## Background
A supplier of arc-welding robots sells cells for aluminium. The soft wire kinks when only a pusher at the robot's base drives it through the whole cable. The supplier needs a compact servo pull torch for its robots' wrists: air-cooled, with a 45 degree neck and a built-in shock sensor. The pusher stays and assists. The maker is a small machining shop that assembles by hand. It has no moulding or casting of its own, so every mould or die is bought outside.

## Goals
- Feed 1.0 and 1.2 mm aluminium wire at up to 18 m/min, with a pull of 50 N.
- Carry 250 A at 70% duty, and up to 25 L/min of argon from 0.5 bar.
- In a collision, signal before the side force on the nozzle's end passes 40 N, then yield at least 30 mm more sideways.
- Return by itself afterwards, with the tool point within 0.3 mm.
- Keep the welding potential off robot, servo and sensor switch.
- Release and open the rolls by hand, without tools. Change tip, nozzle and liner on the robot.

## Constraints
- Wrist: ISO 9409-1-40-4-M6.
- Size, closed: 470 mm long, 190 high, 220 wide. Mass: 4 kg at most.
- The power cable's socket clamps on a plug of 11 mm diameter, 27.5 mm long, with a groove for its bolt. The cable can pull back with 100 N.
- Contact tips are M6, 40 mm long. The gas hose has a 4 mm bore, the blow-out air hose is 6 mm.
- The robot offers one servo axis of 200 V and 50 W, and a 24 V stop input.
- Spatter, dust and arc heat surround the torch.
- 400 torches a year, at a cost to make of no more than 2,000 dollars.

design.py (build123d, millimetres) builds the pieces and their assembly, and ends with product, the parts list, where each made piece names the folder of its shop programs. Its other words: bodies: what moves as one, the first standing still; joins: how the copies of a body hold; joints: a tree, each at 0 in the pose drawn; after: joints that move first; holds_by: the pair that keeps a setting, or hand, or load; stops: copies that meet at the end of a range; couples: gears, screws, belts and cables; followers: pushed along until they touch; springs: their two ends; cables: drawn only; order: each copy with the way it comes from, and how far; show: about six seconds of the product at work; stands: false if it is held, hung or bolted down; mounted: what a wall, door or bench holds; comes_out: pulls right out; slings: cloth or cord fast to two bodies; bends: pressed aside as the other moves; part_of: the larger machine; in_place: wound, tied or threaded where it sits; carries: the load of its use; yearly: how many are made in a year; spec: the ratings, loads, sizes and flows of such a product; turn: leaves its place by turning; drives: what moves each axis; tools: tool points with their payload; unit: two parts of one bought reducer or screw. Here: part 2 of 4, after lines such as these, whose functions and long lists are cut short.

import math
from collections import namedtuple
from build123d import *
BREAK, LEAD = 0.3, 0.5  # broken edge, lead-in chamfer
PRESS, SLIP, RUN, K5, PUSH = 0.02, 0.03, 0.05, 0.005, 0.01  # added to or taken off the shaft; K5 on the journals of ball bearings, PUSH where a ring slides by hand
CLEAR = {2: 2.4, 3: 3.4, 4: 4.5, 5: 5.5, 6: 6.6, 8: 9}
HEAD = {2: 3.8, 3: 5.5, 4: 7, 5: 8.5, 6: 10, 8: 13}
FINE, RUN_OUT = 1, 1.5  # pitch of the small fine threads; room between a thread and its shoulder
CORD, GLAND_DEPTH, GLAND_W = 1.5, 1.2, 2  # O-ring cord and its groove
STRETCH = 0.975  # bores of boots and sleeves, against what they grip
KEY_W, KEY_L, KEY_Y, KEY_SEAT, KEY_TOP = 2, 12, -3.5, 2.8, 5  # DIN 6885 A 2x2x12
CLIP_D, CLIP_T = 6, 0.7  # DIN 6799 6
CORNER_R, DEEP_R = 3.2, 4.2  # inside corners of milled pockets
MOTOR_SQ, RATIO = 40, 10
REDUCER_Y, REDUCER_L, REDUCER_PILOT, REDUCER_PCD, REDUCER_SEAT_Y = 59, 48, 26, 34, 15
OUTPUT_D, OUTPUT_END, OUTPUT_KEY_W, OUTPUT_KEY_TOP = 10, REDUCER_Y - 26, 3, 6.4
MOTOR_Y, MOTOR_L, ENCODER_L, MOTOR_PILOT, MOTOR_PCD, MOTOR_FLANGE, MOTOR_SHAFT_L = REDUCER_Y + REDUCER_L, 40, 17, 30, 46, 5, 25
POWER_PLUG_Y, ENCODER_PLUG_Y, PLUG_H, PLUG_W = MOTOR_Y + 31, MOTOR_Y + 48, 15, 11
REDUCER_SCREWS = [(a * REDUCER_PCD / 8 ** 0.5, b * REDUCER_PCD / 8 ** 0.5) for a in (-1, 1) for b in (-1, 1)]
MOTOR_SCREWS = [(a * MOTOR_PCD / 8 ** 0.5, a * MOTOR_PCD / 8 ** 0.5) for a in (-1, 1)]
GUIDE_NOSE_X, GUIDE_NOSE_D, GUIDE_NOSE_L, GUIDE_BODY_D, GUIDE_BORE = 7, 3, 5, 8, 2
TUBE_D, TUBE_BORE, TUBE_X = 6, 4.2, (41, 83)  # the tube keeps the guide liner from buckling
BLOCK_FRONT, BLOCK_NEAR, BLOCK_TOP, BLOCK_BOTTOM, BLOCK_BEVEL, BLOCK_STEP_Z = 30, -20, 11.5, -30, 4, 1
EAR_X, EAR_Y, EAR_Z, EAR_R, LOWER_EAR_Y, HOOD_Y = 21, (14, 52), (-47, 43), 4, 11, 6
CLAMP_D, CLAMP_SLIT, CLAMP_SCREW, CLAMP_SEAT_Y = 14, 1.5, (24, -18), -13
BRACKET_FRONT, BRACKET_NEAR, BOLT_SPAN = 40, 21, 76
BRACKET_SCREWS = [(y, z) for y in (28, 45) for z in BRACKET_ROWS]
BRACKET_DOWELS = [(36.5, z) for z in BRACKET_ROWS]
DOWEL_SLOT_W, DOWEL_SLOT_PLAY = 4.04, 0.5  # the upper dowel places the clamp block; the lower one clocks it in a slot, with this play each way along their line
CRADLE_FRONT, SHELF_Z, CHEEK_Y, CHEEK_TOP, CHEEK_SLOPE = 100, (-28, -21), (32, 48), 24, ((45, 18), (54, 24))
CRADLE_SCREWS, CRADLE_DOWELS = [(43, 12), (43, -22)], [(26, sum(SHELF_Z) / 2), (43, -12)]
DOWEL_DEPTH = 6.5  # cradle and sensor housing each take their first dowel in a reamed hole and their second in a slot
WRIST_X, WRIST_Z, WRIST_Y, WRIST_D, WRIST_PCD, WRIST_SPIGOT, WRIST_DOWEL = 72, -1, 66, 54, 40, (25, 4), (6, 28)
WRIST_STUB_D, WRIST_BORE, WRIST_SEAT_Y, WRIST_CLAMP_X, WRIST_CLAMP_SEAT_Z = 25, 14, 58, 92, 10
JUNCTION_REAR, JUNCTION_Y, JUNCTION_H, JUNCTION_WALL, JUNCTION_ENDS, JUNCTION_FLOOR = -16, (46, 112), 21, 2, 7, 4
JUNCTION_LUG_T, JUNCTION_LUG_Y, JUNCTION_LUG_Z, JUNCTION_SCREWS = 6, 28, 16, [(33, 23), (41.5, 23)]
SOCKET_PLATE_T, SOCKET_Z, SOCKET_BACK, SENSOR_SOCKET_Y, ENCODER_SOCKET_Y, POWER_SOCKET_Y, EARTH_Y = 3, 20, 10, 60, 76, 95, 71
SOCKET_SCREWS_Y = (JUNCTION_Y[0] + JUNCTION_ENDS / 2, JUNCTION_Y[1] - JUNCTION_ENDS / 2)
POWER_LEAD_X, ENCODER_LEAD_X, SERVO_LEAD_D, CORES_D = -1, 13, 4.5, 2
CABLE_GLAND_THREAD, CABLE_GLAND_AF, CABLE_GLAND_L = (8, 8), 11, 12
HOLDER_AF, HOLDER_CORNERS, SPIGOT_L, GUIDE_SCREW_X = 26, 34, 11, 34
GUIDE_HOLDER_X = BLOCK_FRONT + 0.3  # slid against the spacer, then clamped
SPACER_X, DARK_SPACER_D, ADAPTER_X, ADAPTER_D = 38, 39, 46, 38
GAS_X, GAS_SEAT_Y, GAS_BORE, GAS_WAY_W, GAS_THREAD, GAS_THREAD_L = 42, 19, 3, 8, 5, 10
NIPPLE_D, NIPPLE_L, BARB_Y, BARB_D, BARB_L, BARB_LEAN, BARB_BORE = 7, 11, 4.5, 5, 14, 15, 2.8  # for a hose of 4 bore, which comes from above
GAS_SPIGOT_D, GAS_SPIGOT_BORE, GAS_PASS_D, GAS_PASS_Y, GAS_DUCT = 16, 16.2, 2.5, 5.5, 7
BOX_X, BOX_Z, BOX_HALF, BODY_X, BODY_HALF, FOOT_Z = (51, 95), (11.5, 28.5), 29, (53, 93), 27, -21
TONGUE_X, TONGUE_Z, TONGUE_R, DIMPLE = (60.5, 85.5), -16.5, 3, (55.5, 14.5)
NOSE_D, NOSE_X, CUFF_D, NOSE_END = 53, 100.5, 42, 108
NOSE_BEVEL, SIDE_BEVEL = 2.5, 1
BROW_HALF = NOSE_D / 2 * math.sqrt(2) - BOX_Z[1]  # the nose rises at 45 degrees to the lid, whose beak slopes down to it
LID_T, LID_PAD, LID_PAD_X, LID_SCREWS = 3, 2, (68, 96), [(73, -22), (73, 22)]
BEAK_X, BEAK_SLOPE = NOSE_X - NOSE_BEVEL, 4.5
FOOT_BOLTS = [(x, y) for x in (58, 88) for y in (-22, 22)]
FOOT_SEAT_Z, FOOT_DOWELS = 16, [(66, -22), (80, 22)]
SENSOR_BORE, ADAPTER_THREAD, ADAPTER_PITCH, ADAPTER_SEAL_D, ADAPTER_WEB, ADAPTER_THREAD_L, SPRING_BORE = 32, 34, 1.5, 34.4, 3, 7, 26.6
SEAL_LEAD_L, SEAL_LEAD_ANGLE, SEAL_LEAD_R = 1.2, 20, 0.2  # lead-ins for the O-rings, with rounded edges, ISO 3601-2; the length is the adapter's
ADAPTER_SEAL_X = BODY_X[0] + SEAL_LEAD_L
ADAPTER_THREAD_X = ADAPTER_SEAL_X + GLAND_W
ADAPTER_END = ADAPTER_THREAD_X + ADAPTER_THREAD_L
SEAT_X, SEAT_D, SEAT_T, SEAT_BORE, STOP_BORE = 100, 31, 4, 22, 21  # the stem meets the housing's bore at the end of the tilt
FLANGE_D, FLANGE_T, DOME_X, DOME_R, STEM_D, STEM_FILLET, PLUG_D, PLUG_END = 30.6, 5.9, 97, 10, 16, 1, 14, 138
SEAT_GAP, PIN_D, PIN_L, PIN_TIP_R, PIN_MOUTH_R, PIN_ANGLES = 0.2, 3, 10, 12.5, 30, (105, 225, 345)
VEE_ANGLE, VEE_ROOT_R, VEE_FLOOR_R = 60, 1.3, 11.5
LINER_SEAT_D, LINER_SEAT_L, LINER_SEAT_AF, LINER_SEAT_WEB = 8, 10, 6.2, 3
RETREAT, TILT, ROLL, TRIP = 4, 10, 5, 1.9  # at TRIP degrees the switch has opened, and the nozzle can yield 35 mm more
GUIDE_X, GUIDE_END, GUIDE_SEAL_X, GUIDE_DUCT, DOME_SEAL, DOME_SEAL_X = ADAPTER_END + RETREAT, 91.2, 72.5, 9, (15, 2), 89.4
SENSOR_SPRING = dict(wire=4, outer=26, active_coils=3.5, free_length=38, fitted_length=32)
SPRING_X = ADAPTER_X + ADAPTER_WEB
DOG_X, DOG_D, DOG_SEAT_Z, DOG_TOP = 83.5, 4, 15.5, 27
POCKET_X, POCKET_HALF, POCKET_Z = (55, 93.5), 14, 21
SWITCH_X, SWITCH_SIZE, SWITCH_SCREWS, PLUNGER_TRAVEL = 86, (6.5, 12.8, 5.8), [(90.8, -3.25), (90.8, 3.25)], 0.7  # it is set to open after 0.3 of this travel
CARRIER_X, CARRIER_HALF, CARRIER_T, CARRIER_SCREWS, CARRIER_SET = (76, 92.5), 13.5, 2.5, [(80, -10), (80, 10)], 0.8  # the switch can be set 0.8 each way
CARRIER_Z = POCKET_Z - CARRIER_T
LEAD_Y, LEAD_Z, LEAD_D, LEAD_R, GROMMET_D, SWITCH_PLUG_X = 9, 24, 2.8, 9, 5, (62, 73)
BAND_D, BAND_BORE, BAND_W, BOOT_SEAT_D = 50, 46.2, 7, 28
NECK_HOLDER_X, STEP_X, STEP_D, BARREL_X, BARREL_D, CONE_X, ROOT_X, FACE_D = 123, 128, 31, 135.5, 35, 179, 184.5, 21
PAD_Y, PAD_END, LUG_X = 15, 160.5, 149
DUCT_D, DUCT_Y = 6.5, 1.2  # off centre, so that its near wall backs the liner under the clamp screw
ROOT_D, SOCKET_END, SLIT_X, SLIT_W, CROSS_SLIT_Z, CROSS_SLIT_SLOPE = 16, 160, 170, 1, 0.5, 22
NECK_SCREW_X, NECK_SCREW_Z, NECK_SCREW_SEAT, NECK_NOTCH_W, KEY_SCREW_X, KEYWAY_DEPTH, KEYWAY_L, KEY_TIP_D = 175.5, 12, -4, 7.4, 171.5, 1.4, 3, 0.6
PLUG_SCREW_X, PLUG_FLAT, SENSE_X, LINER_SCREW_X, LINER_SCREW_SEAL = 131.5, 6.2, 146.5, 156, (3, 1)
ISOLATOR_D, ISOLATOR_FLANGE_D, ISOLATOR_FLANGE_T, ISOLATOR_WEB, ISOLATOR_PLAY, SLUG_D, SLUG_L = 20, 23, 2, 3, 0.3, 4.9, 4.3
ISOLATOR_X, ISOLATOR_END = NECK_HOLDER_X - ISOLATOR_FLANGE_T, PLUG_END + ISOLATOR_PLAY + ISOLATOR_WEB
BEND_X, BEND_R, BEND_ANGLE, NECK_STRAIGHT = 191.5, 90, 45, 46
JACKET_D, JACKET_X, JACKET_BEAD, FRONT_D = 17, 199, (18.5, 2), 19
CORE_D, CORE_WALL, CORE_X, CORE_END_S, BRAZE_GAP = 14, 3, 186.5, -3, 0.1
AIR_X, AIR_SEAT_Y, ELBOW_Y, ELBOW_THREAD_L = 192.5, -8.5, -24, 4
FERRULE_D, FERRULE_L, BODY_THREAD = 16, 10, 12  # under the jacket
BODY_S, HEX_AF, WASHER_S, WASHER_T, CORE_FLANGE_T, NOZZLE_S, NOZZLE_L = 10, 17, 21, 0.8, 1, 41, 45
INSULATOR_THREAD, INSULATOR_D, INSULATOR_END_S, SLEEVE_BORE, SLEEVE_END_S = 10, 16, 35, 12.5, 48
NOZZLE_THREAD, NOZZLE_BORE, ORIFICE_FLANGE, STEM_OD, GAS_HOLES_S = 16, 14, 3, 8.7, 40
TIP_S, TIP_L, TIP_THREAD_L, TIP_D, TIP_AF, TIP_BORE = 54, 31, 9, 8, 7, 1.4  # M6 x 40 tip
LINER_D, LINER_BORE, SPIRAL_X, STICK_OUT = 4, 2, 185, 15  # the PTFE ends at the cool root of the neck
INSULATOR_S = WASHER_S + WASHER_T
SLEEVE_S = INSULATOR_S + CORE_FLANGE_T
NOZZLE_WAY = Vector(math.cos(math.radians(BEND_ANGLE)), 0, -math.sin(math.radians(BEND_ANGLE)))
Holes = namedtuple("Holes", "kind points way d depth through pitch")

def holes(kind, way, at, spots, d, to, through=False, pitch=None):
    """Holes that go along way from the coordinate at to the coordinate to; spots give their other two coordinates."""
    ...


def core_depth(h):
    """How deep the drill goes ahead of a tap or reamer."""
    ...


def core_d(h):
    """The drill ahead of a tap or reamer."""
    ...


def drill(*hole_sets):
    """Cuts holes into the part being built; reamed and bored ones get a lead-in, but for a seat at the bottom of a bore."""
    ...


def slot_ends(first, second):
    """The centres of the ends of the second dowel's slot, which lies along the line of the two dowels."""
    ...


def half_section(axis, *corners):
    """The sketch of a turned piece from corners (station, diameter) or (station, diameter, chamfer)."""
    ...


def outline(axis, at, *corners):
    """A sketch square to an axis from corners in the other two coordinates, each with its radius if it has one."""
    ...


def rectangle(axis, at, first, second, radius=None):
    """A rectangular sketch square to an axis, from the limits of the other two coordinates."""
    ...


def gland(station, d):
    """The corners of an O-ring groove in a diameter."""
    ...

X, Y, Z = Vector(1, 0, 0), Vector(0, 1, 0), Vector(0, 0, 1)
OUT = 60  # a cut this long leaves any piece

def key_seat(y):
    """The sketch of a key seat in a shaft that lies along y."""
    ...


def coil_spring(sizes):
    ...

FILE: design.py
BRACKET_HOLES = dict(
    block=holes("tap", "+X", BLOCK_FRONT, BRACKET_SCREWS, 5, BRACKET_FRONT, True),
    block_dowels=holes("ream", "+X", BLOCK_FRONT, BRACKET_DOWELS, 4 - PRESS, BRACKET_FRONT, True),
    cradle=holes("drill", "+X", BLOCK_FRONT, CRADLE_SCREWS, CLEAR[5], BRACKET_FRONT, True),
    cradle_heads=holes("flat", "+X", BLOCK_FRONT, CRADLE_SCREWS, 9.5, BLOCK_FRONT + 5.5),
    cradle_dowels=holes("ream", "+X", BLOCK_FRONT, CRADLE_DOWELS, 4 - PRESS, BRACKET_FRONT, True))


def make_bracket():
    with BuildPart() as part:
        extrude(rectangle("X", BLOCK_FRONT, (BRACKET_NEAR, EAR_Y[1]), EAR_Z, EAR_R), BRACKET_FRONT - BLOCK_FRONT, X)
        extrude(rectangle("X", GAS_X - NIPPLE_D / 2 - 0.5, (0, OUT), (-GAS_WAY_W / 2, GAS_WAY_W / 2)), OUT, X, mode=Mode.SUBTRACT)  # way for the gas nipple
        drill(*BRACKET_HOLES.values())
    return part.part


WRIST_SCREWS = [(a * WRIST_PCD / 8 ** 0.5, b * WRIST_PCD / 8 ** 0.5) for a in (-1, 1) for b in (-1, 1)]
WRIST_CLAMP, WRIST_DOWEL_OUT = (WRIST_CLAMP_X, sum(CHEEK_Y) / 2), (WRIST_DOWEL[1] - WRIST_Y + CHEEK_Y[1]) / 2
CRADLE_HOLES = dict(
    sensor=holes("tap", "+Z", SHELF_Z[0], FOOT_BOLTS, 5, SHELF_Z[1], True),
    sensor_dowels=holes("ream", "+Z", SHELF_Z[0], FOOT_DOWELS, 4 - PRESS, SHELF_Z[1], True),
    wrist_bore=holes("bore", "-Y", CHEEK_Y[1], [(WRIST_X, WRIST_Z)], WRIST_STUB_D, CHEEK_Y[0], True),
    wrist_dowel=holes("ream", "-Y", CHEEK_Y[1], [(WRIST_X - WRIST_PCD / 2, WRIST_Z)], WRIST_DOWEL[0], CHEEK_Y[1] - WRIST_DOWEL_OUT - 1),
    clamp_head=holes("flat", "-Z", CHEEK_TOP, [WRIST_CLAMP], HEAD[6] + 1, WRIST_CLAMP_SEAT_Z),
    clamp_clear=holes("drill", "-Z", WRIST_CLAMP_SEAT_Z, [WRIST_CLAMP], CLEAR[6], WRIST_Z + CLAMP_SLIT / 2),
    clamp=holes("tap", "-Z", WRIST_Z - CLAMP_SLIT / 2, [WRIST_CLAMP], 6, WRIST_Z - 15.5),
    bracket=holes("tap", "+X", BRACKET_FRONT, CRADLE_SCREWS, 5, BRACKET_FRONT + 9),
    dowel=holes("ream", "+X", BRACKET_FRONT, CRADLE_DOWELS[:1], 4, BRACKET_FRONT + DOWEL_DEPTH))


def make_cradle():
    gas = GAS_X + NIPPLE_D / 2 + 0.5
    with BuildPart() as part:
        extrude(rectangle("Z", SHELF_Z[0], (BRACKET_FRONT, CRADLE_FRONT), (-BODY_HALF, CHEEK_Y[1])), SHELF_Z[1] - SHELF_Z[0], Z)
        extrude(outline("Y", CHEEK_Y[0], (BRACKET_FRONT, SHELF_Z[1]), (CRADLE_FRONT, SHELF_Z[1]), (CRADLE_FRONT, CHEEK_TOP, 2), (*CHEEK_SLOPE[1], 5), (*CHEEK_SLOPE[0], 5), (BRACKET_FRONT, CHEEK_SLOPE[0][1]),
                        (BRACKET_FRONT, GAS_WAY_W / 2), (gas, GAS_WAY_W / 2, CORNER_R), (gas, -GAS_WAY_W / 2, CORNER_R), (BRACKET_FRONT, -GAS_WAY_W / 2)), CHEEK_Y[1] - CHEEK_Y[0], Y)
        extrude(rectangle("Y", CHEEK_Y[0], (WRIST_X, CRADLE_FRONT), (WRIST_Z - CLAMP_SLIT / 2, WRIST_Z + CLAMP_SLIT / 2)), OUT, Y, mode=Mode.SUBTRACT)  # slit of the clamp
        # slot for the second dowel, with its lead-in
        with BuildSketch(Plane.YZ.offset(BRACKET_FRONT)):
            SlotArc(Edge.make_line(*slot_ends(*CRADLE_DOWELS)), DOWEL_SLOT_W)
        extrude(amount=DOWEL_DEPTH, mode=Mode.SUBTRACT)
        chamfer(part.edges(Select.LAST).group_by(Axis.X)[0], BREAK)
        drill(*CRADLE_HOLES.values())
    return part.part


WRIST_HOLES = dict(
    heads=holes("flat", "+Y", CHEEK_Y[1], WRIST_SCREWS, HEAD[6] + 1, WRIST_SEAT_Y),
    screws=holes("drill", "+Y", WRIST_SEAT_Y, WRIST_SCREWS, CLEAR[6], WRIST_Y, True),
    dowel=holes("ream", "+Y", CHEEK_Y[1], [(-WRIST_PCD / 2, 0)], WRIST_DOWEL[0] - PRESS, WRIST_Y, True))


def make_wrist_adapter():
    start, stub, spigot, end = CHEEK_Y[0] + 0.5, WRIST_STUB_D - SLIP, WRIST_SPIGOT[0] - PUSH, WRIST_Y + WRIST_SPIGOT[1]
    with BuildPart() as part:
        revolve(half_section("Y", (start, WRIST_BORE), (start, stub, 1), (CHEEK_Y[1], stub), (CHEEK_Y[1], WRIST_D, LEAD), (WRIST_Y, WRIST_D, LEAD), (WRIST_Y, spigot), (end, spigot, LEAD),
                             (end, WRIST_BORE)), Axis.Y)
        drill(*WRIST_HOLES.values())
    return part.part


JUNCTION_Z, JUNCTION_FLOOR_X = (SOCKET_Z - JUNCTION_H / 2, SOCKET_Z + JUNCTION_H / 2), EAR_X - JUNCTION_FLOOR
JUNCTION_ROOM = ((JUNCTION_Y[0] + JUNCTION_ENDS, JUNCTION_Y[1] - JUNCTION_ENDS), (JUNCTION_Z[0] + JUNCTION_WALL, JUNCTION_Z[1] - JUNCTION_WALL))
JUNCTION_HOLES = dict(
    plate=holes("tap", "+X", JUNCTION_REAR, [(y, SOCKET_Z) for y in SOCKET_SCREWS_Y], 3, JUNCTION_REAR + 6.5),
    lug=holes("drill", "-X", EAR_X, JUNCTION_SCREWS, CLEAR[4], EAR_X - JUNCTION_LUG_T, True),
    earth=holes("tap", "-X", EAR_X, [(EARTH_Y, SOCKET_Z)], 4, JUNCTION_FLOOR_X, True),
    sensor_gland=holes("tap", "-X", EAR_X, [(SENSOR_SOCKET_Y, SOCKET_Z)], CABLE_GLAND_THREAD[0], JUNCTION_FLOOR_X, True),
    servo_glands=holes("tap", "-Y", JUNCTION_Y[1], [(x, SOCKET_Z) for x in (POWER_LEAD_X, ENCODER_LEAD_X)], CABLE_GLAND_THREAD[0], JUNCTION_ROOM[0][1] - 1, True))


def make_junction_box():
    (near, far), (bottom, top) = JUNCTION_Y, JUNCTION_Z
    with BuildPart() as part:
        extrude(rectangle("X", EAR_X, JUNCTION_Y, JUNCTION_Z, 2), EAR_X - JUNCTION_REAR, -X)
        extrude(outline("X", EAR_X, (JUNCTION_LUG_Y, JUNCTION_LUG_Z, 2), (near, JUNCTION_LUG_Z, CORNER_R), (near, bottom + 2), (near + 3, bottom + 2), (near + 3, top), (JUNCTION_LUG_Y, top, 2)), JUNCTION_LUG_T, -X)
        extrude(rectangle("X", JUNCTION_FLOOR_X, *JUNCTION_ROOM, DEEP_R), OUT, -X, mode=Mode.SUBTRACT)
        drill(*JUNCTION_HOLES.values())
    return part.part


SOCKETS = [(SENSOR_SOCKET_Y, 8), (ENCODER_SOCKET_Y, 12), (POWER_SOCKET_Y, 12)]


def make_socket_plate():
    with BuildPart() as part:
        extrude(rectangle("Z", 0, (JUNCTION_Y[0] - 1, JUNCTION_Y[1] + 1), (-JUNCTION_H / 2, JUNCTION_H / 2), 2), SOCKET_PLATE_T, Z)
        with Locations(*[(y, 0) for y in SOCKET_SCREWS_Y]):
            Hole(CLEAR[3] / 2)
        for y, thread in SOCKETS:
            with Locations((y, 0)):
                Hole((thread + 0.2) / 2)
    return part.part


GUIDE_HOLDER_L = SPACER_X - GUIDE_HOLDER_X
GUIDE_SCREW_HOLE = holes("tap", "-Z", HOLDER_AF / 2, [(GUIDE_SCREW_X - GUIDE_HOLDER_X, 0)], 3, 2, True)


def make_guide_holder():
    d = CLAMP_D - SLIP
    with BuildPart() as part:
        revolve(half_section("X", (-SPIGOT_L, GUIDE_BODY_D, LEAD), (-SPIGOT_L, d, LEAD), (0, d), (0, HOLDER_CORNERS, BREAK), (GUIDE_HOLDER_L, HOLDER_CORNERS, BREAK),
                             (GUIDE_HOLDER_L, GUIDE_BODY_D, BREAK)), Axis.X)
        with BuildSketch(Plane.YZ):
            Rectangle(HOLDER_AF, HOLDER_AF)
        extrude(amount=OUT, both=True, mode=Mode.INTERSECT)
        drill(GUIDE_SCREW_HOLE)
    return part.part


DARK_SPACER_L, TUBE_SEAT_D, TUBE_SEAT_X = ADAPTER_X - SPACER_X, TUBE_D - SLIP, TUBE_X[0] - SPACER_X
SPACER_HOLES = dict(
    port=holes("tap", "-Y", GAS_SEAT_Y, [(GAS_X - SPACER_X, 0)], GAS_THREAD, GAS_SEAT_Y - GAS_THREAD_L - RUN_OUT),
    duct=holes("flat", "-Y", GAS_SEAT_Y, [(GAS_X - SPACER_X, 0)], GAS_BORE, GAS_PASS_Y - 1),
    gas_pass=holes("drill", "-X", DARK_SPACER_L + ADAPTER_WEB, [(GAS_PASS_Y, 0)], GAS_PASS_D, GAS_X - SPACER_X - 0.5))


def make_insulating_spacer():
    seal_d, spigot, end = LINER_D + 2 * GLAND_DEPTH, GAS_SPIGOT_D - RUN, DARK_SPACER_L + ADAPTER_WEB
    with BuildPart() as part:
        revolve(half_section("X", (0, seal_d), (0, DARK_SPACER_D, LEAD), (DARK_SPACER_L, DARK_SPACER_D, LEAD), (DARK_SPACER_L, spigot), (end, spigot, LEAD), (end, TUBE_SEAT_D, BREAK),
                             (TUBE_SEAT_X, TUBE_SEAT_D), (TUBE_SEAT_X, TUBE_BORE), (GLAND_W, TUBE_BORE), (GLAND_W, seal_d)), Axis.X)
        extrude(rectangle("Y", GAS_SEAT_Y, (-OUT, OUT), (-OUT, OUT)), OUT, Y, mode=Mode.SUBTRACT)
        drill(*SPACER_HOLES.values())
    return part.part


# ---------------------------------------------------------------- shock sensor

PIN_WAYS = [Y.rotate(Axis.X, angle) for angle in PIN_ANGLES]
PIN_HOLES = [Holes("ream", [tuple(X * DOME_X + way * PIN_MOUTH_R)], tuple(-way), PIN_D - PRESS, PIN_MOUTH_R - SENSOR_BORE / 2 + 1, True, None) for way in PIN_WAYS]
HOUSING_HOLES = dict(
    spot_face=holes("mill", "+X", BOX_X[0], [(0, 0)], ADAPTER_D + 1, BODY_X[0]),
    seal=holes("mill", "+X", BODY_X[0], [(0, 0)], ADAPTER_SEAL_D, ADAPTER_THREAD_X),
    thread=holes("tap", "+X", BODY_X[0], [(0, 0)], ADAPTER_THREAD, ADAPTER_END + 1.5 * ADAPTER_PITCH, pitch=ADAPTER_PITCH),
    guide=holes("bore", "+X", BODY_X[0], [(0, 0)], SENSOR_BORE, SEAT_X),
    seat=holes("seat", "+X", SEAT_X, [(0, 0)], SEAT_D, SEAT_X + SEAT_T),
    stop=holes("mill", "-X", NOSE_END, [(0, 0)], STOP_BORE, SEAT_X + SEAT_T, True),
    lead=holes("drill", "+X", BOX_X[0], [(LEAD_Y, LEAD_Z)], GROMMET_D, POCKET_X[0], True),
    bolts=holes("drill", "-Z", BOX_Z[1], FOOT_BOLTS, CLEAR[5], FOOT_Z, True),
    bolt_heads=holes("flat", "-Z", BOX_Z[1], FOOT_BOLTS, HEAD[5] + 1, FOOT_SEAT_Z),
    dowel=holes("ream", "+Z", FOOT_Z, FOOT_DOWELS[:1], 4, FOOT_Z + DOWEL_DEPTH),
    lid=holes("tap", "-Z", BOX_Z[1], LID_SCREWS, 3, BOX_Z[1] - 6.5),
    carrier=holes("tap", "-Z", CARRIER_Z, CARRIER_SCREWS, 2, CARRIER_Z - 3.2),
    dimple=holes("drill", "+Y", -BOX_HALF, [DIMPLE], 3, -BOX_HALF + 0.5))
GUIDE_LEAD_X, GUIDE_LEAD_D = BODY_X[0] + core_depth(HOUSING_HOLES["thread"]), core_d(HOUSING_HOLES["thread"])
GUIDE_LEAD_L = (GUIDE_LEAD_D - SENSOR_BORE) / 2 / math.tan(math.radians(SEAL_LEAD_ANGLE))


def make_sensor_housing():
    with BuildPart() as part:
        extrude(rectangle("X", BODY_X[0], (-BODY_HALF, BODY_HALF), (FOOT_Z, BOX_Z[1])), BODY_X[1] - BODY_X[0], X)
        # switch box, with the raised tongue on each side
        extrude(rectangle("Z", BOX_Z[0], BOX_X, (-BOX_HALF, BOX_HALF)), BOX_Z[1] - BOX_Z[0], Z)
        extrude(outline("Y", -BOX_HALF, (BODY_X[0], BOX_Z[1]), (BODY_X[0], BOX_Z[0]), (TONGUE_X[0], BOX_Z[0], TONGUE_R), (TONGUE_X[0], TONGUE_Z), (TONGUE_X[1], TONGUE_Z),
                        (TONGUE_X[1], BOX_Z[0], TONGUE_R), (BODY_X[1], BOX_Z[0]), (BODY_X[1], BOX_Z[1])), 2 * BOX_HALF, Y)
        sides = part.faces().filter_by(Axis.Y).group_by(Axis.Y)
        chamfer([edge for face in sides[0] + sides[-1] for edge in face.edges()], SIDE_BEVEL)
        # nose, with its brow and the seat of the boot
        with BuildPart(mode=Mode.ADD) as nose:
            with BuildSketch(Plane.YZ.offset(BODY_X[1])):
                flank = NOSE_D / 2 / math.sqrt(2)
                with BuildLine():
                    Polyline((flank, flank), (BROW_HALF, BOX_Z[1]), (-BROW_HALF, BOX_Z[1]), (-flank, flank))
                    ThreePointArc((-flank, flank), (0, -NOSE_D / 2), (flank, flank))
                make_face()
            extrude(amount=NOSE_X - BODY_X[1], dir=X)
            chamfer(nose.edges().group_by(Axis.X)[-1], NOSE_BEVEL)
        revolve(half_section("X", (NOSE_X, 0), (NOSE_X, CUFF_D), (NOSE_END, CUFF_D, LEAD), (NOSE_END, 0)), Axis.X)
        under_box = part.edges().filter_by(Axis.X).filter_by_position(Axis.Z, BOX_Z[0] - 0.1, BOX_Z[0] + 0.1).filter_by_position(Axis.X, BODY_X[1], BOX_X[1])
        fillet(under_box.filter_by_position(Axis.Y, -BODY_HALF, BODY_HALF), 1.6)
        extrude(rectangle("Z", FOOT_Z, (0, NOSE_X), (-OUT, OUT)), OUT, -Z, mode=Mode.SUBTRACT)
        # switch pocket, the recess for the switch carrier and the dog's slot
        extrude(rectangle("Z", CARRIER_Z, (CARRIER_X[0] - 2, POCKET_X[1]), (-POCKET_HALF, POCKET_HALF), CORNER_R), OUT, Z, mode=Mode.SUBTRACT)
        extrude(rectangle("Z", POCKET_Z, POCKET_X, (-POCKET_HALF, POCKET_HALF), CORNER_R), OUT, Z, mode=Mode.SUBTRACT)
        with BuildSketch():
            with Locations((DOG_X - RETREAT / 2, 0)):
                SlotOverall(DOG_D + RETREAT + 2, DOG_D + 0.2)
        extrude(amount=OUT, mode=Mode.SUBTRACT)
        # slot for the second dowel, with its lead-in
        with BuildSketch(Plane.XY.offset(FOOT_Z)):
            SlotArc(Edge.make_line(*slot_ends(*FOOT_DOWELS)), DOWEL_SLOT_W)
        extrude(amount=DOWEL_DEPTH, mode=Mode.SUBTRACT)
        chamfer(part.edges(Select.LAST).group_by(Axis.Z)[0], BREAK)
        drill(*HOUSING_HOLES.values(), *PIN_HOLES)
        # lead-in for the adapter's O-ring, which goes in greased
        mouth_d = ADAPTER_SEAL_D + 2 * SEAL_LEAD_L * math.tan(math.radians(SEAL_LEAD_ANGLE))
        revolve(half_section("X", (BODY_X[0], 0), (BODY_X[0], mouth_d), (ADAPTER_SEAL_X, ADAPTER_SEAL_D), (ADAPTER_SEAL_X, 0)), Axis.X, mode=Mode.SUBTRACT)
        fillet(part.faces(Select.LAST).filter_by(GeomType.CONE).edges().filter_by(GeomType.CIRCLE), SEAL_LEAD_R)
        # lead-in for the guide's O-ring, from the thread's core into the bore
        bore_x = GUIDE_LEAD_X + GUIDE_LEAD_L
        revolve(half_section("X", (GUIDE_LEAD_X, 0), (GUIDE_LEAD_X, GUIDE_LEAD_D), (bore_x, SENSOR_BORE), (bore_x, 0)), Axis.X, mode=Mode.SUBTRACT)
        fillet(part.faces(Select.LAST).filter_by(GeomType.CONE).edges().group_by(Axis.X)[-1], SEAL_LEAD_R)
    return part.part


CARRIER_HOLES = holes("tap", "-Z", CARRIER_T, SWITCH_SCREWS, 2, 0, True)


def make_carrier_blank():
    (rear, front), fork = CARRIER_X, DOG_D / 2 + 1
    notch = DOG_X + DOG_D / 2 + CARRIER_SET + 0.3
    with BuildPart() as part:
        extrude(outline("Z", 0, (rear, fork, 1), (rear, CARRIER_HALF, 2), (front, CARRIER_HALF, 3), (front, -CARRIER_HALF, 3), (rear, -CARRIER_HALF, 2), (rear, -fork, 1),
                        (notch, -fork, 1), (notch, fork, 1)), CARRIER_T, Z)
        with BuildSketch():
            with Locations(*CARRIER_SCREWS):
                SlotCenterToCenter(2 * CARRIER_SET, CARRIER_T)
        extrude(amount=CARRIER_T, mode=Mode.SUBTRACT)
    return part.part


def make_switch_carrier():
    with BuildPart() as part:
        add(make_carrier_blank())
        drill(CARRIER_HOLES)
    return part.part


LID_HOLES = holes("drill", "-Z", LID_T, LID_SCREWS, CLEAR[3], 0, True)
LID_SINK_D, LID_RECESS = 6.8, 1


def make_sensor_cover():
    with BuildPart() as part:
        extrude(outline("Z", 0, (BOX_X[0], -BOX_HALF, 2), (BOX_X[1], -BOX_HALF, 2), (BEAK_X, -BROW_HALF, 8), (BEAK_X, BROW_HALF, 8), (BOX_X[1], BOX_HALF, 2), (BOX_X[0], BOX_HALF, 2)), LID_T, Z)
        chamfer(part.edges().group_by(Axis.Z)[-1], 1)
        extrude(rectangle("Z", LID_T, LID_PAD_X, (-POCKET_HALF, POCKET_HALF), 8), LID_PAD, Z)
        chamfer(part.edges().group_by(Axis.Z)[-1], 1)
        extrude(outline("Y", -BOX_HALF, (BEAK_X, LID_T + LID_PAD - BEAK_SLOPE), (BEAK_X, LID_T + LID_PAD), (BEAK_X - BEAK_SLOPE, LID_T + LID_PAD)), 2 * BOX_HALF, Y, mode=Mode.SUBTRACT)
        extrude(rectangle("Z", 0, (DOG_X - 6, POCKET_X[1] + 0.5), (-10, 10), CORNER_R), LID_RECESS, Z, mode=Mode.SUBTRACT)  # room for the switch's screws
        with Locations(*LID_HOLES.points):
            CounterSinkHole(LID_HOLES.d / 2, LID_SINK_D / 2, counter_sink_angle=90)
    return part.part


ADAPTER_FLANGE, ADAPTER_GROOVE, ADAPTER_L = BODY_X[0] - ADAPTER_X, ADAPTER_SEAL_X - ADAPTER_X, ADAPTER_END - ADAPTER_X
SPANNER_HOLES = holes("drill", "+X", 0, [(0, -16), (0, 16)], 3, 4)

def make_rear_adapter():
    # the collar under the flange keeps the O-ring past the housing's lead-in
    relief, seal_d = ADAPTER_SEAL_D - 2 * GLAND_DEPTH, GAS_SPIGOT_D + 2 * GLAND_DEPTH
    with BuildPart() as part:
        revolve(half_section("X", (0, seal_d), (0, ADAPTER_D, LEAD), (ADAPTER_FLANGE, ADAPTER_D, LEAD), (ADAPTER_FLANGE, ADAPTER_THREAD),
                             (ADAPTER_GROOVE, ADAPTER_THREAD), (ADAPTER_GROOVE, relief), (ADAPTER_GROOVE + GLAND_W, relief), (ADAPTER_GROOVE + GLAND_W, ADAPTER_THREAD),
                             (ADAPTER_L, ADAPTER_THREAD, 1), (ADAPTER_L, SPRING_BORE, LEAD), (ADAPTER_WEB, SPRING_BORE), (ADAPTER_WEB, GAS_SPIGOT_BORE), (1.8, GAS_SPIGOT_BORE), (1.8, seal_d)), Axis.X)
        drill(SPANNER_HOLES)
    return part.part


def make_seat_ring():
    with BuildPart() as part:
        revolve(half_section("X", (0, SEAT_BORE, LEAD), (0, SEAT_D + 2 * PRESS), (SEAT_T, SEAT_D + 2 * PRESS, LEAD), (SEAT_T, SEAT_BORE, LEAD)), Axis.X)
    return part.part


PLUG_FLAT_X = (PLUG_SCREW_X - 3.5, PLUG_SCREW_X + 3.5)
FLANGE_REAR, VEE_APEX = -SEAT_GAP - FLANGE_T, DOME_X - SEAT_X - PIN_D / 2 / math.sin(math.radians(VEE_ANGLE / 2))


def make_sensor_shaft():
    # the origin is in the plane of the seat ring
    shoulder, end, d, mouth = ISOLATOR_X - SEAT_X, PLUG_END - SEAT_X, PLUG_D + 2 * PRESS, -VEE_APEX * math.tan(math.radians(VEE_ANGLE / 2))
    with BuildPart() as part:
        with Locations((DOME_X - SEAT_X, 0, 0)):
            Sphere(DOME_R, rotation=(0, 90, 0))
        split(bisect_by=Plane.YZ.offset(FLANGE_REAR), keep=Keep.BOTTOM)
        revolve(half_section("X", (FLANGE_REAR, 0), (FLANGE_REAR, FLANGE_D, LEAD), (-SEAT_GAP, FLANGE_D), (-SEAT_GAP, STEM_D), (shoulder, STEM_D), (shoulder, d), (end, d, LEAD), (end, 0)), Axis.X)
        fillet(part.edges().filter_by(GeomType.CIRCLE).filter_by_position(Axis.X, -2 * SEAT_GAP, 0).sort_by(SortBy.RADIUS)[0], STEM_FILLET)
        with BuildSketch(Plane.YZ):
            Circle(GAS_DUCT / 2)
        extrude(amount=OUT, both=True, mode=Mode.SUBTRACT)
        with BuildSketch(Plane.YZ.offset(LINER_SEAT_L)):
            Circle(LINER_SEAT_D / 2)
        extrude(amount=-OUT, mode=Mode.SUBTRACT)
        vee = outline("Y", VEE_FLOOR_R, (0, -mouth), (VEE_APEX, 0, VEE_ROOT_R), (0, mouth))
        for angle, way in zip(PIN_ANGLES, PIN_WAYS):
            extrude(vee.rotate(Axis.X, angle), OUT, way, mode=Mode.SUBTRACT)
        extrude(rectangle("Y", PLUG_FLAT, [x - SEAT_X for x in PLUG_FLAT_X], (-OUT, OUT)), OUT, Y, mode=Mode.SUBTRACT)
    return part.part


LINER_SOCKET_D, LINER_MOUTH = LINER_D + 0.1, (GAS_DUCT - 0.2, 2)


def make_liner_seat():
    # its corners bite into the sensor shaft; the gas runs along its flats and in between its four feet
    d, (mouth_d, mouth_l) = LINER_SEAT_D + 4 * PRESS, LINER_MOUTH
    with BuildPart() as part:
        revolve(half_section("X", (0, LINER_BORE, 1.2), (0, d), (LINER_SEAT_L, d, 0.2), (LINER_SEAT_L, mouth_d), (LINER_SEAT_L - mouth_l, mouth_d),
                             (LINER_SEAT_L - mouth_l - 0.3 * (mouth_d - LINER_SOCKET_D), LINER_SOCKET_D), (LINER_SEAT_WEB, LINER_SOCKET_D), (LINER_SEAT_WEB, LINER_BORE)), Axis.X)
        with BuildSketch(Plane.YZ):
            Rectangle(LINER_SEAT_AF, LINER_SEAT_AF)
        extrude(amount=OUT, both=True, mode=Mode.INTERSECT)
    return part.part


GUIDE_L, GUIDE_SEAT = GUIDE_END - GUIDE_X, SPRING_X + SENSOR_SPRING["fitted_length"] - GUIDE_X
DOG_THREAD_L, DOG_RELIEF = 5.5, 1.3
GUIDE_HOLES = dict(
    seat=holes("flat", "-Z", SENSOR_BORE / 2, [(DOG_X - GUIDE_X, 0)], DOG_D + 1, DOG_SEAT_Z),
    dog=holes("tap", "-Z", DOG_SEAT_Z, [(DOG_X - GUIDE_X, 0)], 3, DOG_SEAT_Z - DOG_THREAD_L - 1))


def make_cupped_guide():
    # the greased cup bears on the crown of the dome, inside the seal, where it doesn't wedge
    d, seal, seal_d = SENSOR_BORE - RUN, DOME_SEAL_X - GUIDE_X, DOME_SEAL[0] + 2 * DOME_SEAL[1] - 0.2
    with BuildPart() as part:
        revolve(half_section("X", (0, SPRING_BORE, LEAD), (0, d, LEAD), *gland(GUIDE_SEAL_X - GUIDE_X, d), (GUIDE_L, d, LEAD), (GUIDE_L, seal_d), (seal, seal_d), (seal, GUIDE_DUCT),
                             (GUIDE_SEAT, GUIDE_DUCT), (GUIDE_SEAT, SPRING_BORE)), Axis.X)
        with Locations((DOME_X - GUIDE_X, 0, 0)):
            Sphere(DOME_R, rotation=(0, 90, 0), mode=Mode.SUBTRACT)
        drill(*GUIDE_HOLES.values())
    return part.part


DOG_H, DOG_SLOT = DOG_TOP - DOG_SEAT_Z, (0.6, 1)


def make_dog():
    with BuildPart() as part:
        revolve(half_section("Z", (-DOG_THREAD_L, 0), (-DOG_THREAD_L, 3, 0.4), (-DOG_RELIEF, 3), (-DOG_RELIEF, 2.3), (0, 2.3), (0, DOG_D), (DOG_H, DOG_D, BREAK), (DOG_H, 0)), Axis.Z)
        extrude(rectangle("Z", DOG_H - DOG_SLOT[1], (-OUT, OUT), (-DOG_SLOT[0] / 2, DOG_SLOT[0] / 2)), OUT, Z, mode=Mode.SUBTRACT)
    return part.part


def make_sensor_spring():
    return coil_spring(SENSOR_SPRING)


BOOT_L = STEP_X - NOSE_X
BOOT_OUTSIDE = [(0, 23.5), (9.8, 23.5, 3), (17.5, 15.8, 4), (23.3, 19.4, 2), (BOOT_L, 15.8)]  # station, radius, rounding
BOOT_INSIDE = [(BOOT_L, BOOT_SEAT_D / 2 - 0.2), (25.2, BOOT_SEAT_D / 2 - 0.2), (24.8, 15.8, 0.5), (23, 17.2, 0.8), (17.2, 14, 5.5), (9.5, STRETCH * CUFF_D / 2, 1.2), (0, STRETCH * CUFF_D / 2)]


def make_boot():
    with BuildPart() as part:
        revolve(outline("Z", 0, *BOOT_OUTSIDE, *BOOT_INSIDE), Axis.X)
    return part.part


def make_boot_band():
    with BuildPart() as part:
        revolve(half_section("X", (0, BAND_BORE, LEAD), (0, BAND_D, BREAK), (BAND_W, BAND_D, BREAK), (BAND_W, BAND_BORE, BREAK)), Axis.X)
    return part.part


# ---------------------------------------------------------------- neck

def on_holder(x):
    return x - NECK_HOLDER_X


SLUG_HOLE = holes("drill", "-Y", ISOLATOR_D / 2 + 0.1, [(PLUG_SCREW_X - ISOLATOR_X, 0)], SLUG_D + 0.1, PLUG_FLAT, True)


def make_holder_insulator():
    d, end = ISOLATOR_D + 3 * PRESS, ISOLATOR_END - ISOLATOR_X
    with BuildPart() as part:
        revolve(half_section("X", (0, PLUG_D, LEAD), (0, ISOLATOR_FLANGE_D, BREAK), (ISOLATOR_FLANGE_T, ISOLATOR_FLANGE_D), (ISOLATOR_FLANGE_T, d), (end, d, LEAD), (end, GAS_DUCT + 1),
                             (end - ISOLATOR_WEB, GAS_DUCT + 1), (end - ISOLATOR_WEB, PLUG_D)), Axis.X)
        drill(SLUG_HOLE)
    return part.part


def make_holder_slug():
    # the set screw presses it through the insulator on the flat of the sensor shaft
    with BuildPart() as part:
        revolve(half_section("Z", (0, 0), (0, SLUG_D), (SLUG_L, SLUG_D, BREAK), (SLUG_L, 0)), Axis.Z)
    return part.part


HOLDER_FLOOR = on_holder(ISOLATOR_END + ISOLATOR_PLAY)
NECK_SCREWS = [(on_holder(NECK_SCREW_X), side * NECK_SCREW_Z) for side in (-1, 1)]
HOLDER_HOLES = dict(
    duct=holes("flat", "-X", on_holder(SOCKET_END), [(DUCT_Y, 0)], DUCT_D, HOLDER_FLOOR - 0.5, True),
    lug=holes("tap", "+Y", -PAD_Y, [(on_holder(LUG_X), 0)], 8, -4.9),
    clear=holes("drill", "+Y", NECK_SCREW_SEAT, NECK_SCREWS, CLEAR[4], 0),
    clamp=holes("tap", "+Y", 0, NECK_SCREWS, 4, 14, True),
    key=holes("tap", "+Y", -BARREL_D / 2, [(on_holder(KEY_SCREW_X), 0)], 3, -ROOT_D / 2 + 0.5, True),
    plug=holes("tap", "-Y", PAD_Y, [(on_holder(PLUG_SCREW_X), 0)], 6, ISOLATOR_D / 2 - 0.8, True),
    sense=holes("tap", "-Y", PAD_Y, [(on_holder(SENSE_X), 0)], 6, 7),
    liner_seal=holes("flat", "-Y", PAD_Y, [(on_holder(LINER_SCREW_X), 0)], LINER_SCREW_SEAL[0] + 2 * LINER_SCREW_SEAL[1] + 0.2, PAD_Y - 0.8 * LINER_SCREW_SEAL[1]),
    liner=holes("tap", "-Y", PAD_Y, [(on_holder(LINER_SCREW_X), 0)], 3, DUCT_Y + DUCT_D / 2 - 0.5, True))
CROSS_SLIT_WAY = Y.rotate(Axis.X, CROSS_SLIT_SLOPE)


def make_neck_holder():
    end, socket = on_holder(ROOT_X), on_holder(SOCKET_END)
    with BuildPart() as part:
        revolve(half_section("X", (0, ISOLATOR_D, LEAD), (0, BOOT_SEAT_D, 0.8), (on_holder(STEP_X), BOOT_SEAT_D), (on_holder(STEP_X), STEP_D, BREAK), (on_holder(BARREL_X), STEP_D),
                             (on_holder(BARREL_X), BARREL_D, LEAD), (on_holder(CONE_X), BARREL_D), (end, FACE_D), (end, ROOT_D, LEAD), (socket, ROOT_D), (socket, 0), (HOLDER_FLOOR, 0),
                             (HOLDER_FLOOR, ISOLATOR_D)), Axis.X)
        for side in (-1, 1):  # pads for the cable lug and the voltage lead
            extrude(rectangle("Y", side * PAD_Y, (on_holder(STEP_X), on_holder(PAD_END)), (-OUT, OUT)), OUT, Y * side, mode=Mode.SUBTRACT)
        with BuildSketch(Plane.XZ.offset(-NECK_SCREW_SEAT)):  # notches for the heads of the clamp screws
            with Locations(*[(x, z + math.copysign(BARREL_D / 2, z)) for x, z in NECK_SCREWS]):
                SlotCenterToCenter(BARREL_D, NECK_NOTCH_W, rotation=90)
        extrude(amount=OUT, mode=Mode.SUBTRACT)
        # slits that let the socket close; the cross slit climbs to the far side and frees that jaw
        extrude(rectangle("X", on_holder(SLIT_X), (-SLIT_W / 2, SLIT_W / 2), (-OUT, OUT)), OUT, X, mode=Mode.SUBTRACT)
        with BuildSketch(Plane((on_holder(SLIT_X), 0, CROSS_SLIT_Z), x_dir=CROSS_SLIT_WAY, z_dir=X)):
            Rectangle(OUT, OUT, align=(Align.CENTER, Align.MAX))
        extrude(amount=-SLIT_W, mode=Mode.SUBTRACT)
        drill(*HOLDER_HOLES.values())
    return part.part


ROOT_REAR, ROOT_FRONT, ROOT_SEAL_X = SOCKET_END + 0.5 - ROOT_X, JACKET_X - ROOT_X, SOCKET_END + 3
KEYWAY_X, KEYWAY_Y = [KEY_SCREW_X - ROOT_X + side * KEYWAY_L / 2 for side in (-1, 1)], KEYWAY_DEPTH - ROOT_D / 2
AIR_PORT = holes("tap", "+Y", AIR_SEAT_Y, [(AIR_X - ROOT_X, 0)], 5, -5, True)  # tapped through root and core after brazing


def make_neck_root():
    d, bore, seat = ROOT_D - SLIP, CORE_D + BRAZE_GAP, CORE_X - ROOT_X
    with BuildPart() as part:
        revolve(half_section("X", (ROOT_REAR, DUCT_D, 1), (ROOT_REAR, d, 0.8), *gland(ROOT_SEAL_X - ROOT_X, d), (0, d), (0, FRONT_D), (ROOT_FRONT, FRONT_D, LEAD), (ROOT_FRONT, bore + 0.8),
                             (ROOT_FRONT - 4.5, bore), (seat, bore), (seat, DUCT_D)), Axis.X)
        # the key screw's cone point turns the neck to the middle of this vee, without play, before the clamp is drawn shut
        extrude(outline("X", KEYWAY_X[0], (KEYWAY_Y, 0), (KEYWAY_Y - 2, 2), (KEYWAY_Y - 2, -2)), KEYWAY_L, X, mode=Mode.SUBTRACT)
        with Locations(*[Plane((x, KEYWAY_Y, 0), z_dir=Y) for x in KEYWAY_X]):
            Cone(2, 0, 2, align=(Align.CENTER, Align.CENTER, Align.MAX), mode=Mode.SUBTRACT)
        extrude(rectangle("Y", AIR_SEAT_Y, (-OUT, OUT), (-OUT, OUT)), OUT, -Y, mode=Mode.SUBTRACT)
        drill(AIR_PORT)
    return part.part


def neck_tube(start, end_s, d, bore):
    """A tube along the neck from the station start to the place end_s on the nozzle's axis; its origin is the start of the bend."""
    with BuildPart() as part:
        with BuildLine(Plane.XZ) as path:
            Line((start - BEND_X, 0), (0, 0))
            JernArc((0, 0), (1, 0), BEND_R, -BEND_ANGLE)
            PolarLine((-BEND_R * NOZZLE_WAY.Z, -BEND_R * (1 - NOZZLE_WAY.X)), NECK_STRAIGHT + end_s, -BEND_ANGLE)
        with BuildSketch(Plane.YZ.offset(start - BEND_X)):
            Circle(d / 2)
            Circle(bore / 2, mode=Mode.SUBTRACT)
        sweep(path=path.line)
    return part.part


AIR_HOLE = holes("tap", "+Y", -CORE_D / 2, [(AIR_X - BEND_X, 0)], 5, -CORE_D / 2 + CORE_WALL + 1, True)


def make_neck_core():
    with BuildPart() as part:
        add(neck_tube(CORE_X, CORE_END_S, CORE_D, CORE_D - 2 * CORE_WALL))
        drill(AIR_HOLE)
    return part.part


def make_neck_end():
    bore, core = CORE_D + BRAZE_GAP, BODY_THREAD - FINE
    with BuildPart() as part:
        revolve(half_section("X", (-FERRULE_L, bore, BREAK), (-FERRULE_L, FERRULE_D, BREAK), (0, FERRULE_D), (0, FRONT_D, BREAK), (BODY_S, FRONT_D, BREAK), (BODY_S, BODY_THREAD),
                             (RUN_OUT, BODY_THREAD), (RUN_OUT, core), (0, core), (0, GAS_DUCT), (CORE_END_S, GAS_DUCT), (CORE_END_S, bore)), Axis.X)
    return part.part


BODY_REAR, HEX_L, BODY_END = -7, WASHER_S - BODY_S, TIP_S - BODY_S
BODY_THREAD_END, BODY_BORE, BODY_BORE_END = INSULATOR_END_S - BODY_S, 6, 33
TIP_MOUTH_D, TIP_TAP_END = 6.1, BODY_END - TIP_THREAD_L - RUN_OUT
GAS_HOLES = [holes("drill", way, -STEM_OD / 2, [(GAS_HOLES_S - BODY_S, 0)], 2, STEM_OD / 2, True) for way in ("+Y", "+Z")]


def make_tip_body():
    relief = BODY_THREAD - 1.6
    with BuildPart() as part:
        revolve(half_section("X", (BODY_REAR, BODY_BORE, 1), (BODY_REAR, BODY_THREAD, 0.7), (-RUN_OUT, BODY_THREAD), (-RUN_OUT, relief), (0, relief), (0, FRONT_D, BREAK), (HEX_L, FRONT_D, BREAK),
                             (HEX_L, STEM_OD), (HEX_L + RUN_OUT, STEM_OD), (HEX_L + RUN_OUT, INSULATOR_THREAD), (BODY_THREAD_END - 0.65, INSULATOR_THREAD), (BODY_THREAD_END, STEM_OD),
                             (BODY_END, STEM_OD, BREAK), (BODY_END, TIP_MOUTH_D), (BODY_END - RUN_OUT, TIP_MOUTH_D), (BODY_END - RUN_OUT, 6), (TIP_TAP_END, 6), (TIP_TAP_END, 5),
                             (BODY_BORE_END, 5), (BODY_BORE_END, BODY_BORE)), Axis.X)
        with BuildSketch(Plane.YZ):
            RegularPolygon(HEX_AF / 2, 6, major_radius=False)
        extrude(amount=OUT, both=True, mode=Mode.INTERSECT)
        drill(*GAS_HOLES)
    return part.part


INSULATOR_L = INSULATOR_END_S - INSULATOR_S


def make_insulator_core():
    relief, start = INSULATOR_D - 1.4, CORE_FLANGE_T + RUN_OUT
    with BuildPart() as part:
        revolve(half_section("X", (0, INSULATOR_THREAD), (0, FRONT_D - 0.6), (CORE_FLANGE_T, FRONT_D - 0.6), (CORE_FLANGE_T, relief), (start, relief), (start, INSULATOR_D),
                             (INSULATOR_L, INSULATOR_D, 0.7), (INSULATOR_L, INSULATOR_THREAD)), Axis.X)
    return part.part


SLEEVE_SHOULDER, SLEEVE_L, SLEEVE_TAP = NOZZLE_S - SLEEVE_S, SLEEVE_END_S - SLEEVE_S, INSULATOR_END_S + RUN_OUT - SLEEVE_S


def make_insulator_sleeve():
    relief, core, seat = NOZZLE_THREAD - 1.4, INSULATOR_D - FINE, SLEEVE_TAP + RUN_OUT
    with BuildPart() as part:
        revolve(half_section("X", (0, INSULATOR_D), (0, FRONT_D, BREAK), (SLEEVE_SHOULDER, FRONT_D, 0.8), (SLEEVE_SHOULDER, relief), (SLEEVE_SHOULDER + RUN_OUT, relief), (SLEEVE_SHOULDER + RUN_OUT, NOZZLE_THREAD),
                             (SLEEVE_L, NOZZLE_THREAD, 0.7), (SLEEVE_L, SLEEVE_BORE), (seat, SLEEVE_BORE), (seat, core), (SLEEVE_TAP, core), (SLEEVE_TAP, INSULATOR_D)), Axis.X)
    return part.part


NOZZLE_SEAT = SLEEVE_END_S + ORIFICE_FLANGE + 0.2 - NOZZLE_S  # the ceramic orifice is trapped, not squeezed


def make_nozzle():
    core = NOZZLE_THREAD - FINE
    with BuildPart() as part:
        revolve(half_section("X", (0, NOZZLE_THREAD), (0, FRONT_D, 0.8), (NOZZLE_L - 3, FRONT_D), (NOZZLE_L, FRONT_D - 2, BREAK), (NOZZLE_L, NOZZLE_BORE, BREAK), (NOZZLE_SEAT, NOZZLE_BORE),
                             (NOZZLE_SEAT, core), (NOZZLE_SEAT - RUN_OUT, core), (NOZZLE_SEAT - RUN_OUT, NOZZLE_THREAD)), Axis.X)
    return part.part


TIP_FUNNEL, TIP_FLATS = 0.7, (2, 10)


def make_contact_tip():
    with BuildPart() as part:
        revolve(half_section("X", (-TIP_THREAD_L, TIP_BORE, TIP_FUNNEL), (-TIP_THREAD_L, 6, 0.7), (0, 6), (0, TIP_D), (TIP_L - 7, TIP_D), (TIP_L, 5, BREAK), (TIP_L, TIP_BORE)), Axis.X)
        for side in (-1, 1):
            extrude(rectangle("Z", side * TIP_AF / 2, TIP_FLATS, (-OUT, OUT)), OUT, Z * side, mode=Mode.SUBTRACT)
    return part.part


# ---------------------------------------------------------------- bought parts

def socket_screw(d, length, head="cap", point=None):
    head_d, head_h = {"cap": (HEAD[d], d), "button": (1.9 * d, 0.55 * d), "set": (d, 0), "sunk": (2.24 * d, 0)}[head]
    top = {"cap": [(0, d), (0, head_d), (head_h, head_d, 0.1 * d)], "button": [(0, d), (0, head_d), (0.15 * head_h, head_d), (0.6 * head_h, 0.8 * head_d), (head_h, 0.5 * head_d)],
           "set": [(0, d)], "sunk": [(-0.62 * d, d), (0, head_d)]}[head]
    key = {"cap": 0.8, "button": 0.62, "set": 0.5, "sunk": 0.62}[head] * d
    with BuildPart() as part:
        revolve(half_section("Z", (-length, 0), (-length, d, point or 0.12 * d), *top, (head_h, 0)), Axis.Z)
        with BuildSketch(Plane.XY.offset(head_h)):
            RegularPolygon(key / 2, 6, major_radius=False)
        extrude(amount=-0.5 * d if head != "button" else -0.33 * d, mode=Mode.SUBTRACT)
    return part.part


def hexagon(af, height, bore=0, shank=None):
    """A nut, or with a shank (diameter, length) a bolt."""
    with BuildPart() as part:
        with BuildSketch():
            RegularPolygon(af / 2, 6, major_radius=False)
        extrude(amount=height)
        revolve(half_section("Z", (0, bore), (0, af), (0.06 * af, 1.2 * af), (height - 0.06 * af, 1.2 * af), (height, af), (height, bore)), Axis.Z, mode=Mode.INTERSECT)
        if shank:
            revolve(half_section("Z", (0, 0), (0, shank[0]), (-shank[1], shank[0], 0.6), (-shank[1], 0)), Axis.Z)
    return part.part


def ring(bore, d, height, edge=0):
    with BuildPart() as part:
        revolve(half_section("Z", (0, bore), *[(z, d, edge) if edge else (z, d) for z in (0, height)], (height, bore)), Axis.Z)
    return part.part


def bearing_ring(sizes, outer):
    bore, d, width = sizes
    race = 0.316 * (d - bore)
    with BuildPart() as part:
        ends = (d - race, d) if outer else (bore, bore + race)
        revolve(half_section("Z", (0, ends[0], 0.15), (0, ends[1], 0.2), (width, ends[1], 0.2), (width, ends[0], 0.15)), Axis.Z)
        if outer:  # the shields
            revolve(half_section("Z", (0.3, bore + race + 0.2), (0.3, d - race), (width - 0.3, d - race), (width - 0.3, bore + race + 0.2)), Axis.Z)
    return part.part


def o_ring(bore, cord=CORD):
    with BuildPart() as part:
        Torus((bore + cord) / 2, cord / 2)
    return part.part


def make_key():
    with BuildPart() as part:
        extrude(key_seat(0), KEY_W, Z)
    return part.part


def make_clip():
    with BuildPart() as part:
        with BuildSketch():
            Circle(6)
            Circle(CLIP_D / 2, mode=Mode.SUBTRACT)
            Rectangle(12, 5.3, align=(Align.MIN, Align.CENTER), mode=Mode.SUBTRACT)
        extrude(amount=CLIP_T)
    return part.part


def motor_square(y, corner):
    """The 40 mm frame with its corners cut off."""
    half = MOTOR_SQ / 2
    return outline("Y", y, (-half, corner - half), (corner - half, -half), (half - corner, -half), (half, corner - half), (half, half - corner), (half - corner, half), (corner - half, half), (-half, half - corner))


SUN_Y = REDUCER_Y + 16
REDUCER_HOLES = [holes("tap", "+Y", REDUCER_Y, REDUCER_SCREWS, 4, REDUCER_Y + 7.5), holes("tap", "-Y", MOTOR_Y, MOTOR_SCREWS, 4, MOTOR_Y - 9)]


def make_reducer_housing():
    with BuildPart() as part:
        revolve(half_section("Y", (REDUCER_Y - 2, 0), (REDUCER_Y - 2, REDUCER_PILOT - SLIP, LEAD), (REDUCER_Y, REDUCER_PILOT - SLIP), (REDUCER_Y, MOTOR_SQ, LEAD), (MOTOR_Y, MOTOR_SQ), (MOTOR_Y, 0)), Axis.Y)
        extrude(motor_square(MOTOR_Y, 1.5), 18, -Y)
        revolve(half_section("Y", (0, 0), (0, 12.05), (REDUCER_Y + 8, 12.05), (REDUCER_Y + 8, 24), (MOTOR_Y - 3, 24), (MOTOR_Y - 3, MOTOR_PILOT), (MOTOR_Y, MOTOR_PILOT), (MOTOR_Y, 0)), Axis.Y, mode=Mode.SUBTRACT)
        drill(*REDUCER_HOLES)
    return part.part


def make_reducer_output():
    with BuildPart() as part:
        revolve(half_section("Y", (OUTPUT_END, 0), (OUTPUT_END, OUTPUT_D - SLIP, LEAD), (REDUCER_Y - 2.3, OUTPUT_D - SLIP), (REDUCER_Y - 2.3, 12), (REDUCER_Y + 8.1, 12), (REDUCER_Y + 8.1, 23.9), (SUN_Y, 23.9), (SUN_Y, 0)), Axis.Y)
        with BuildSketch():
            with Locations((0, OUTPUT_END + 11.5)):
                SlotOverall(18, OUTPUT_KEY_W, rotation=90)
        extrude(amount=OUTPUT_KEY_TOP - 0.2)
    return part.part


def make_reducer_input():
    floor = MOTOR_Y - MOTOR_SHAFT_L - 1
    with BuildPart() as part:
        revolve(half_section("Y", (SUN_Y + 0.1, 0), (SUN_Y + 0.1, 23.9), (MOTOR_Y - 3.5, 23.9), (MOTOR_Y - 3.5, 8, LEAD), (floor, 8), (floor, 0)), Axis.Y)
        extrude(rectangle("Y", floor, (-1.5, 1.5), (0, 5.4)), OUT, Y, mode=Mode.SUBTRACT)  # keyway
    return part.part


def make_servo_case():
    end = MOTOR_Y + MOTOR_L
    with BuildPart() as part:
        extrude(motor_square(MOTOR_Y, 1.5), MOTOR_FLANGE, Y)
        extrude(motor_square(MOTOR_Y, 13), MOTOR_L, Y)
        revolve(half_section("Y", (MOTOR_Y - 2.5, 0), (MOTOR_Y - 2.5, MOTOR_PILOT - SLIP, LEAD), (MOTOR_Y, MOTOR_PILOT - SLIP), (MOTOR_Y, 0)), Axis.Y)
        extrude(rectangle("Z", MOTOR_SQ / 2, (POWER_LEAD_X - 7, POWER_LEAD_X + 7), (POWER_PLUG_Y - PLUG_W / 2, POWER_PLUG_Y + PLUG_W / 2), 2), PLUG_H, Z)  # power plug
        revolve(half_section("Y", (MOTOR_Y - 3, 0), (MOTOR_Y - 3, 8.05), (MOTOR_Y + 6, 8.05), (MOTOR_Y + 6, 18.6), (end - 6, 18.6), (end - 6, 6.05), (end, 6.05), (end, 0)), Axis.Y, mode=Mode.SUBTRACT)
        drill(holes("drill", "+Y", MOTOR_Y, MOTOR_SCREWS, CLEAR[4], MOTOR_Y + MOTOR_FLANGE, True))
    return part.part


def make_servo_rotor():
    end = MOTOR_Y + MOTOR_L
    with BuildPart() as part:
        revolve(half_section("Y", (MOTOR_Y - MOTOR_SHAFT_L, 0), (MOTOR_Y - MOTOR_SHAFT_L, 8, LEAD), (MOTOR_Y + 6.1, 8), (MOTOR_Y + 6.1, 18), (end - 6.1, 18), (end - 6.1, 6), (end - 0.5, 6), (end - 0.5, 0)), Axis.Y)
        extrude(rectangle("Y", MOTOR_Y - MOTOR_SHAFT_L + 1, (-1.5, 1.5), (0, 5.2)), 14, Y)  # key
    return part.part


def make_servo_encoder():
    with BuildPart() as part:
        extrude(motor_square(MOTOR_Y + MOTOR_L, 13), ENCODER_L, Y)
        chamfer(part.edges().group_by(Axis.Y)[-1], 2)
        extrude(rectangle("Z", MOTOR_SQ / 2, (-7, ENCODER_LEAD_X + 4.5), (ENCODER_PLUG_Y - PLUG_W / 2, ENCODER_PLUG_Y + PLUG_W / 2), 2), PLUG_H, Z)  # plug
    return part.part


def panel_socket(thread):
    """Its origin is on the panel's outer face; the plug comes from +z."""
    with BuildPart() as part:
        add(hexagon(thread + 2, 3))
        revolve(half_section("Z", (-SOCKET_PLATE_T - SOCKET_BACK, 0), (-SOCKET_PLATE_T - SOCKET_BACK, thread, LEAD), (11, thread, LEAD), (11, thread - 2), (5, thread - 2), (5, 0)), Axis.Z)
        extrude(rectangle("Z", 5, (thread / 2 - 2, thread / 2 - 0.6), (-0.6, 0.6)), 5, Z)  # key
        with BuildSketch(Plane.XY.offset(5)):
            with PolarLocations(thread / 5, 4, start_angle=45):
                Circle(0.5)
        extrude(amount=4.5)
    return part.part


def make_cable_gland(lead_d=SERVO_LEAD_D):
    # the origin is on the wall; the lead comes from +z
    thread_d, thread_l = CABLE_GLAND_THREAD
    with BuildPart() as part:
        add(hexagon(CABLE_GLAND_AF, 3))
        with Locations((0, 0, 4.5)):
            add(hexagon(CABLE_GLAND_AF, 5))
        revolve(half_section("Z", (-thread_l, 0), (-thread_l, thread_d, LEAD), (0, thread_d), (0, CABLE_GLAND_AF - 1), (CABLE_GLAND_L, CABLE_GLAND_AF - 1, 2), (CABLE_GLAND_L, 0)), Axis.Z)
        Hole(lead_d / 2)
    return part.part


def make_switch_plug():
    with BuildPart() as part:
        extrude(rectangle("Z", POCKET_Z, SWITCH_PLUG_X, (LEAD_Y - 3, LEAD_Y + 3)), 5, Z)
        extrude(rectangle("Z", POCKET_Z + 5, (sum(SWITCH_PLUG_X) / 2, SWITCH_PLUG_X[1] - 1), (LEAD_Y - 1, LEAD_Y + 1)), 0.8, Z)  # latch
    return part.part


BARB_WAY = Z.rotate(Axis.Y, BARB_LEAN)
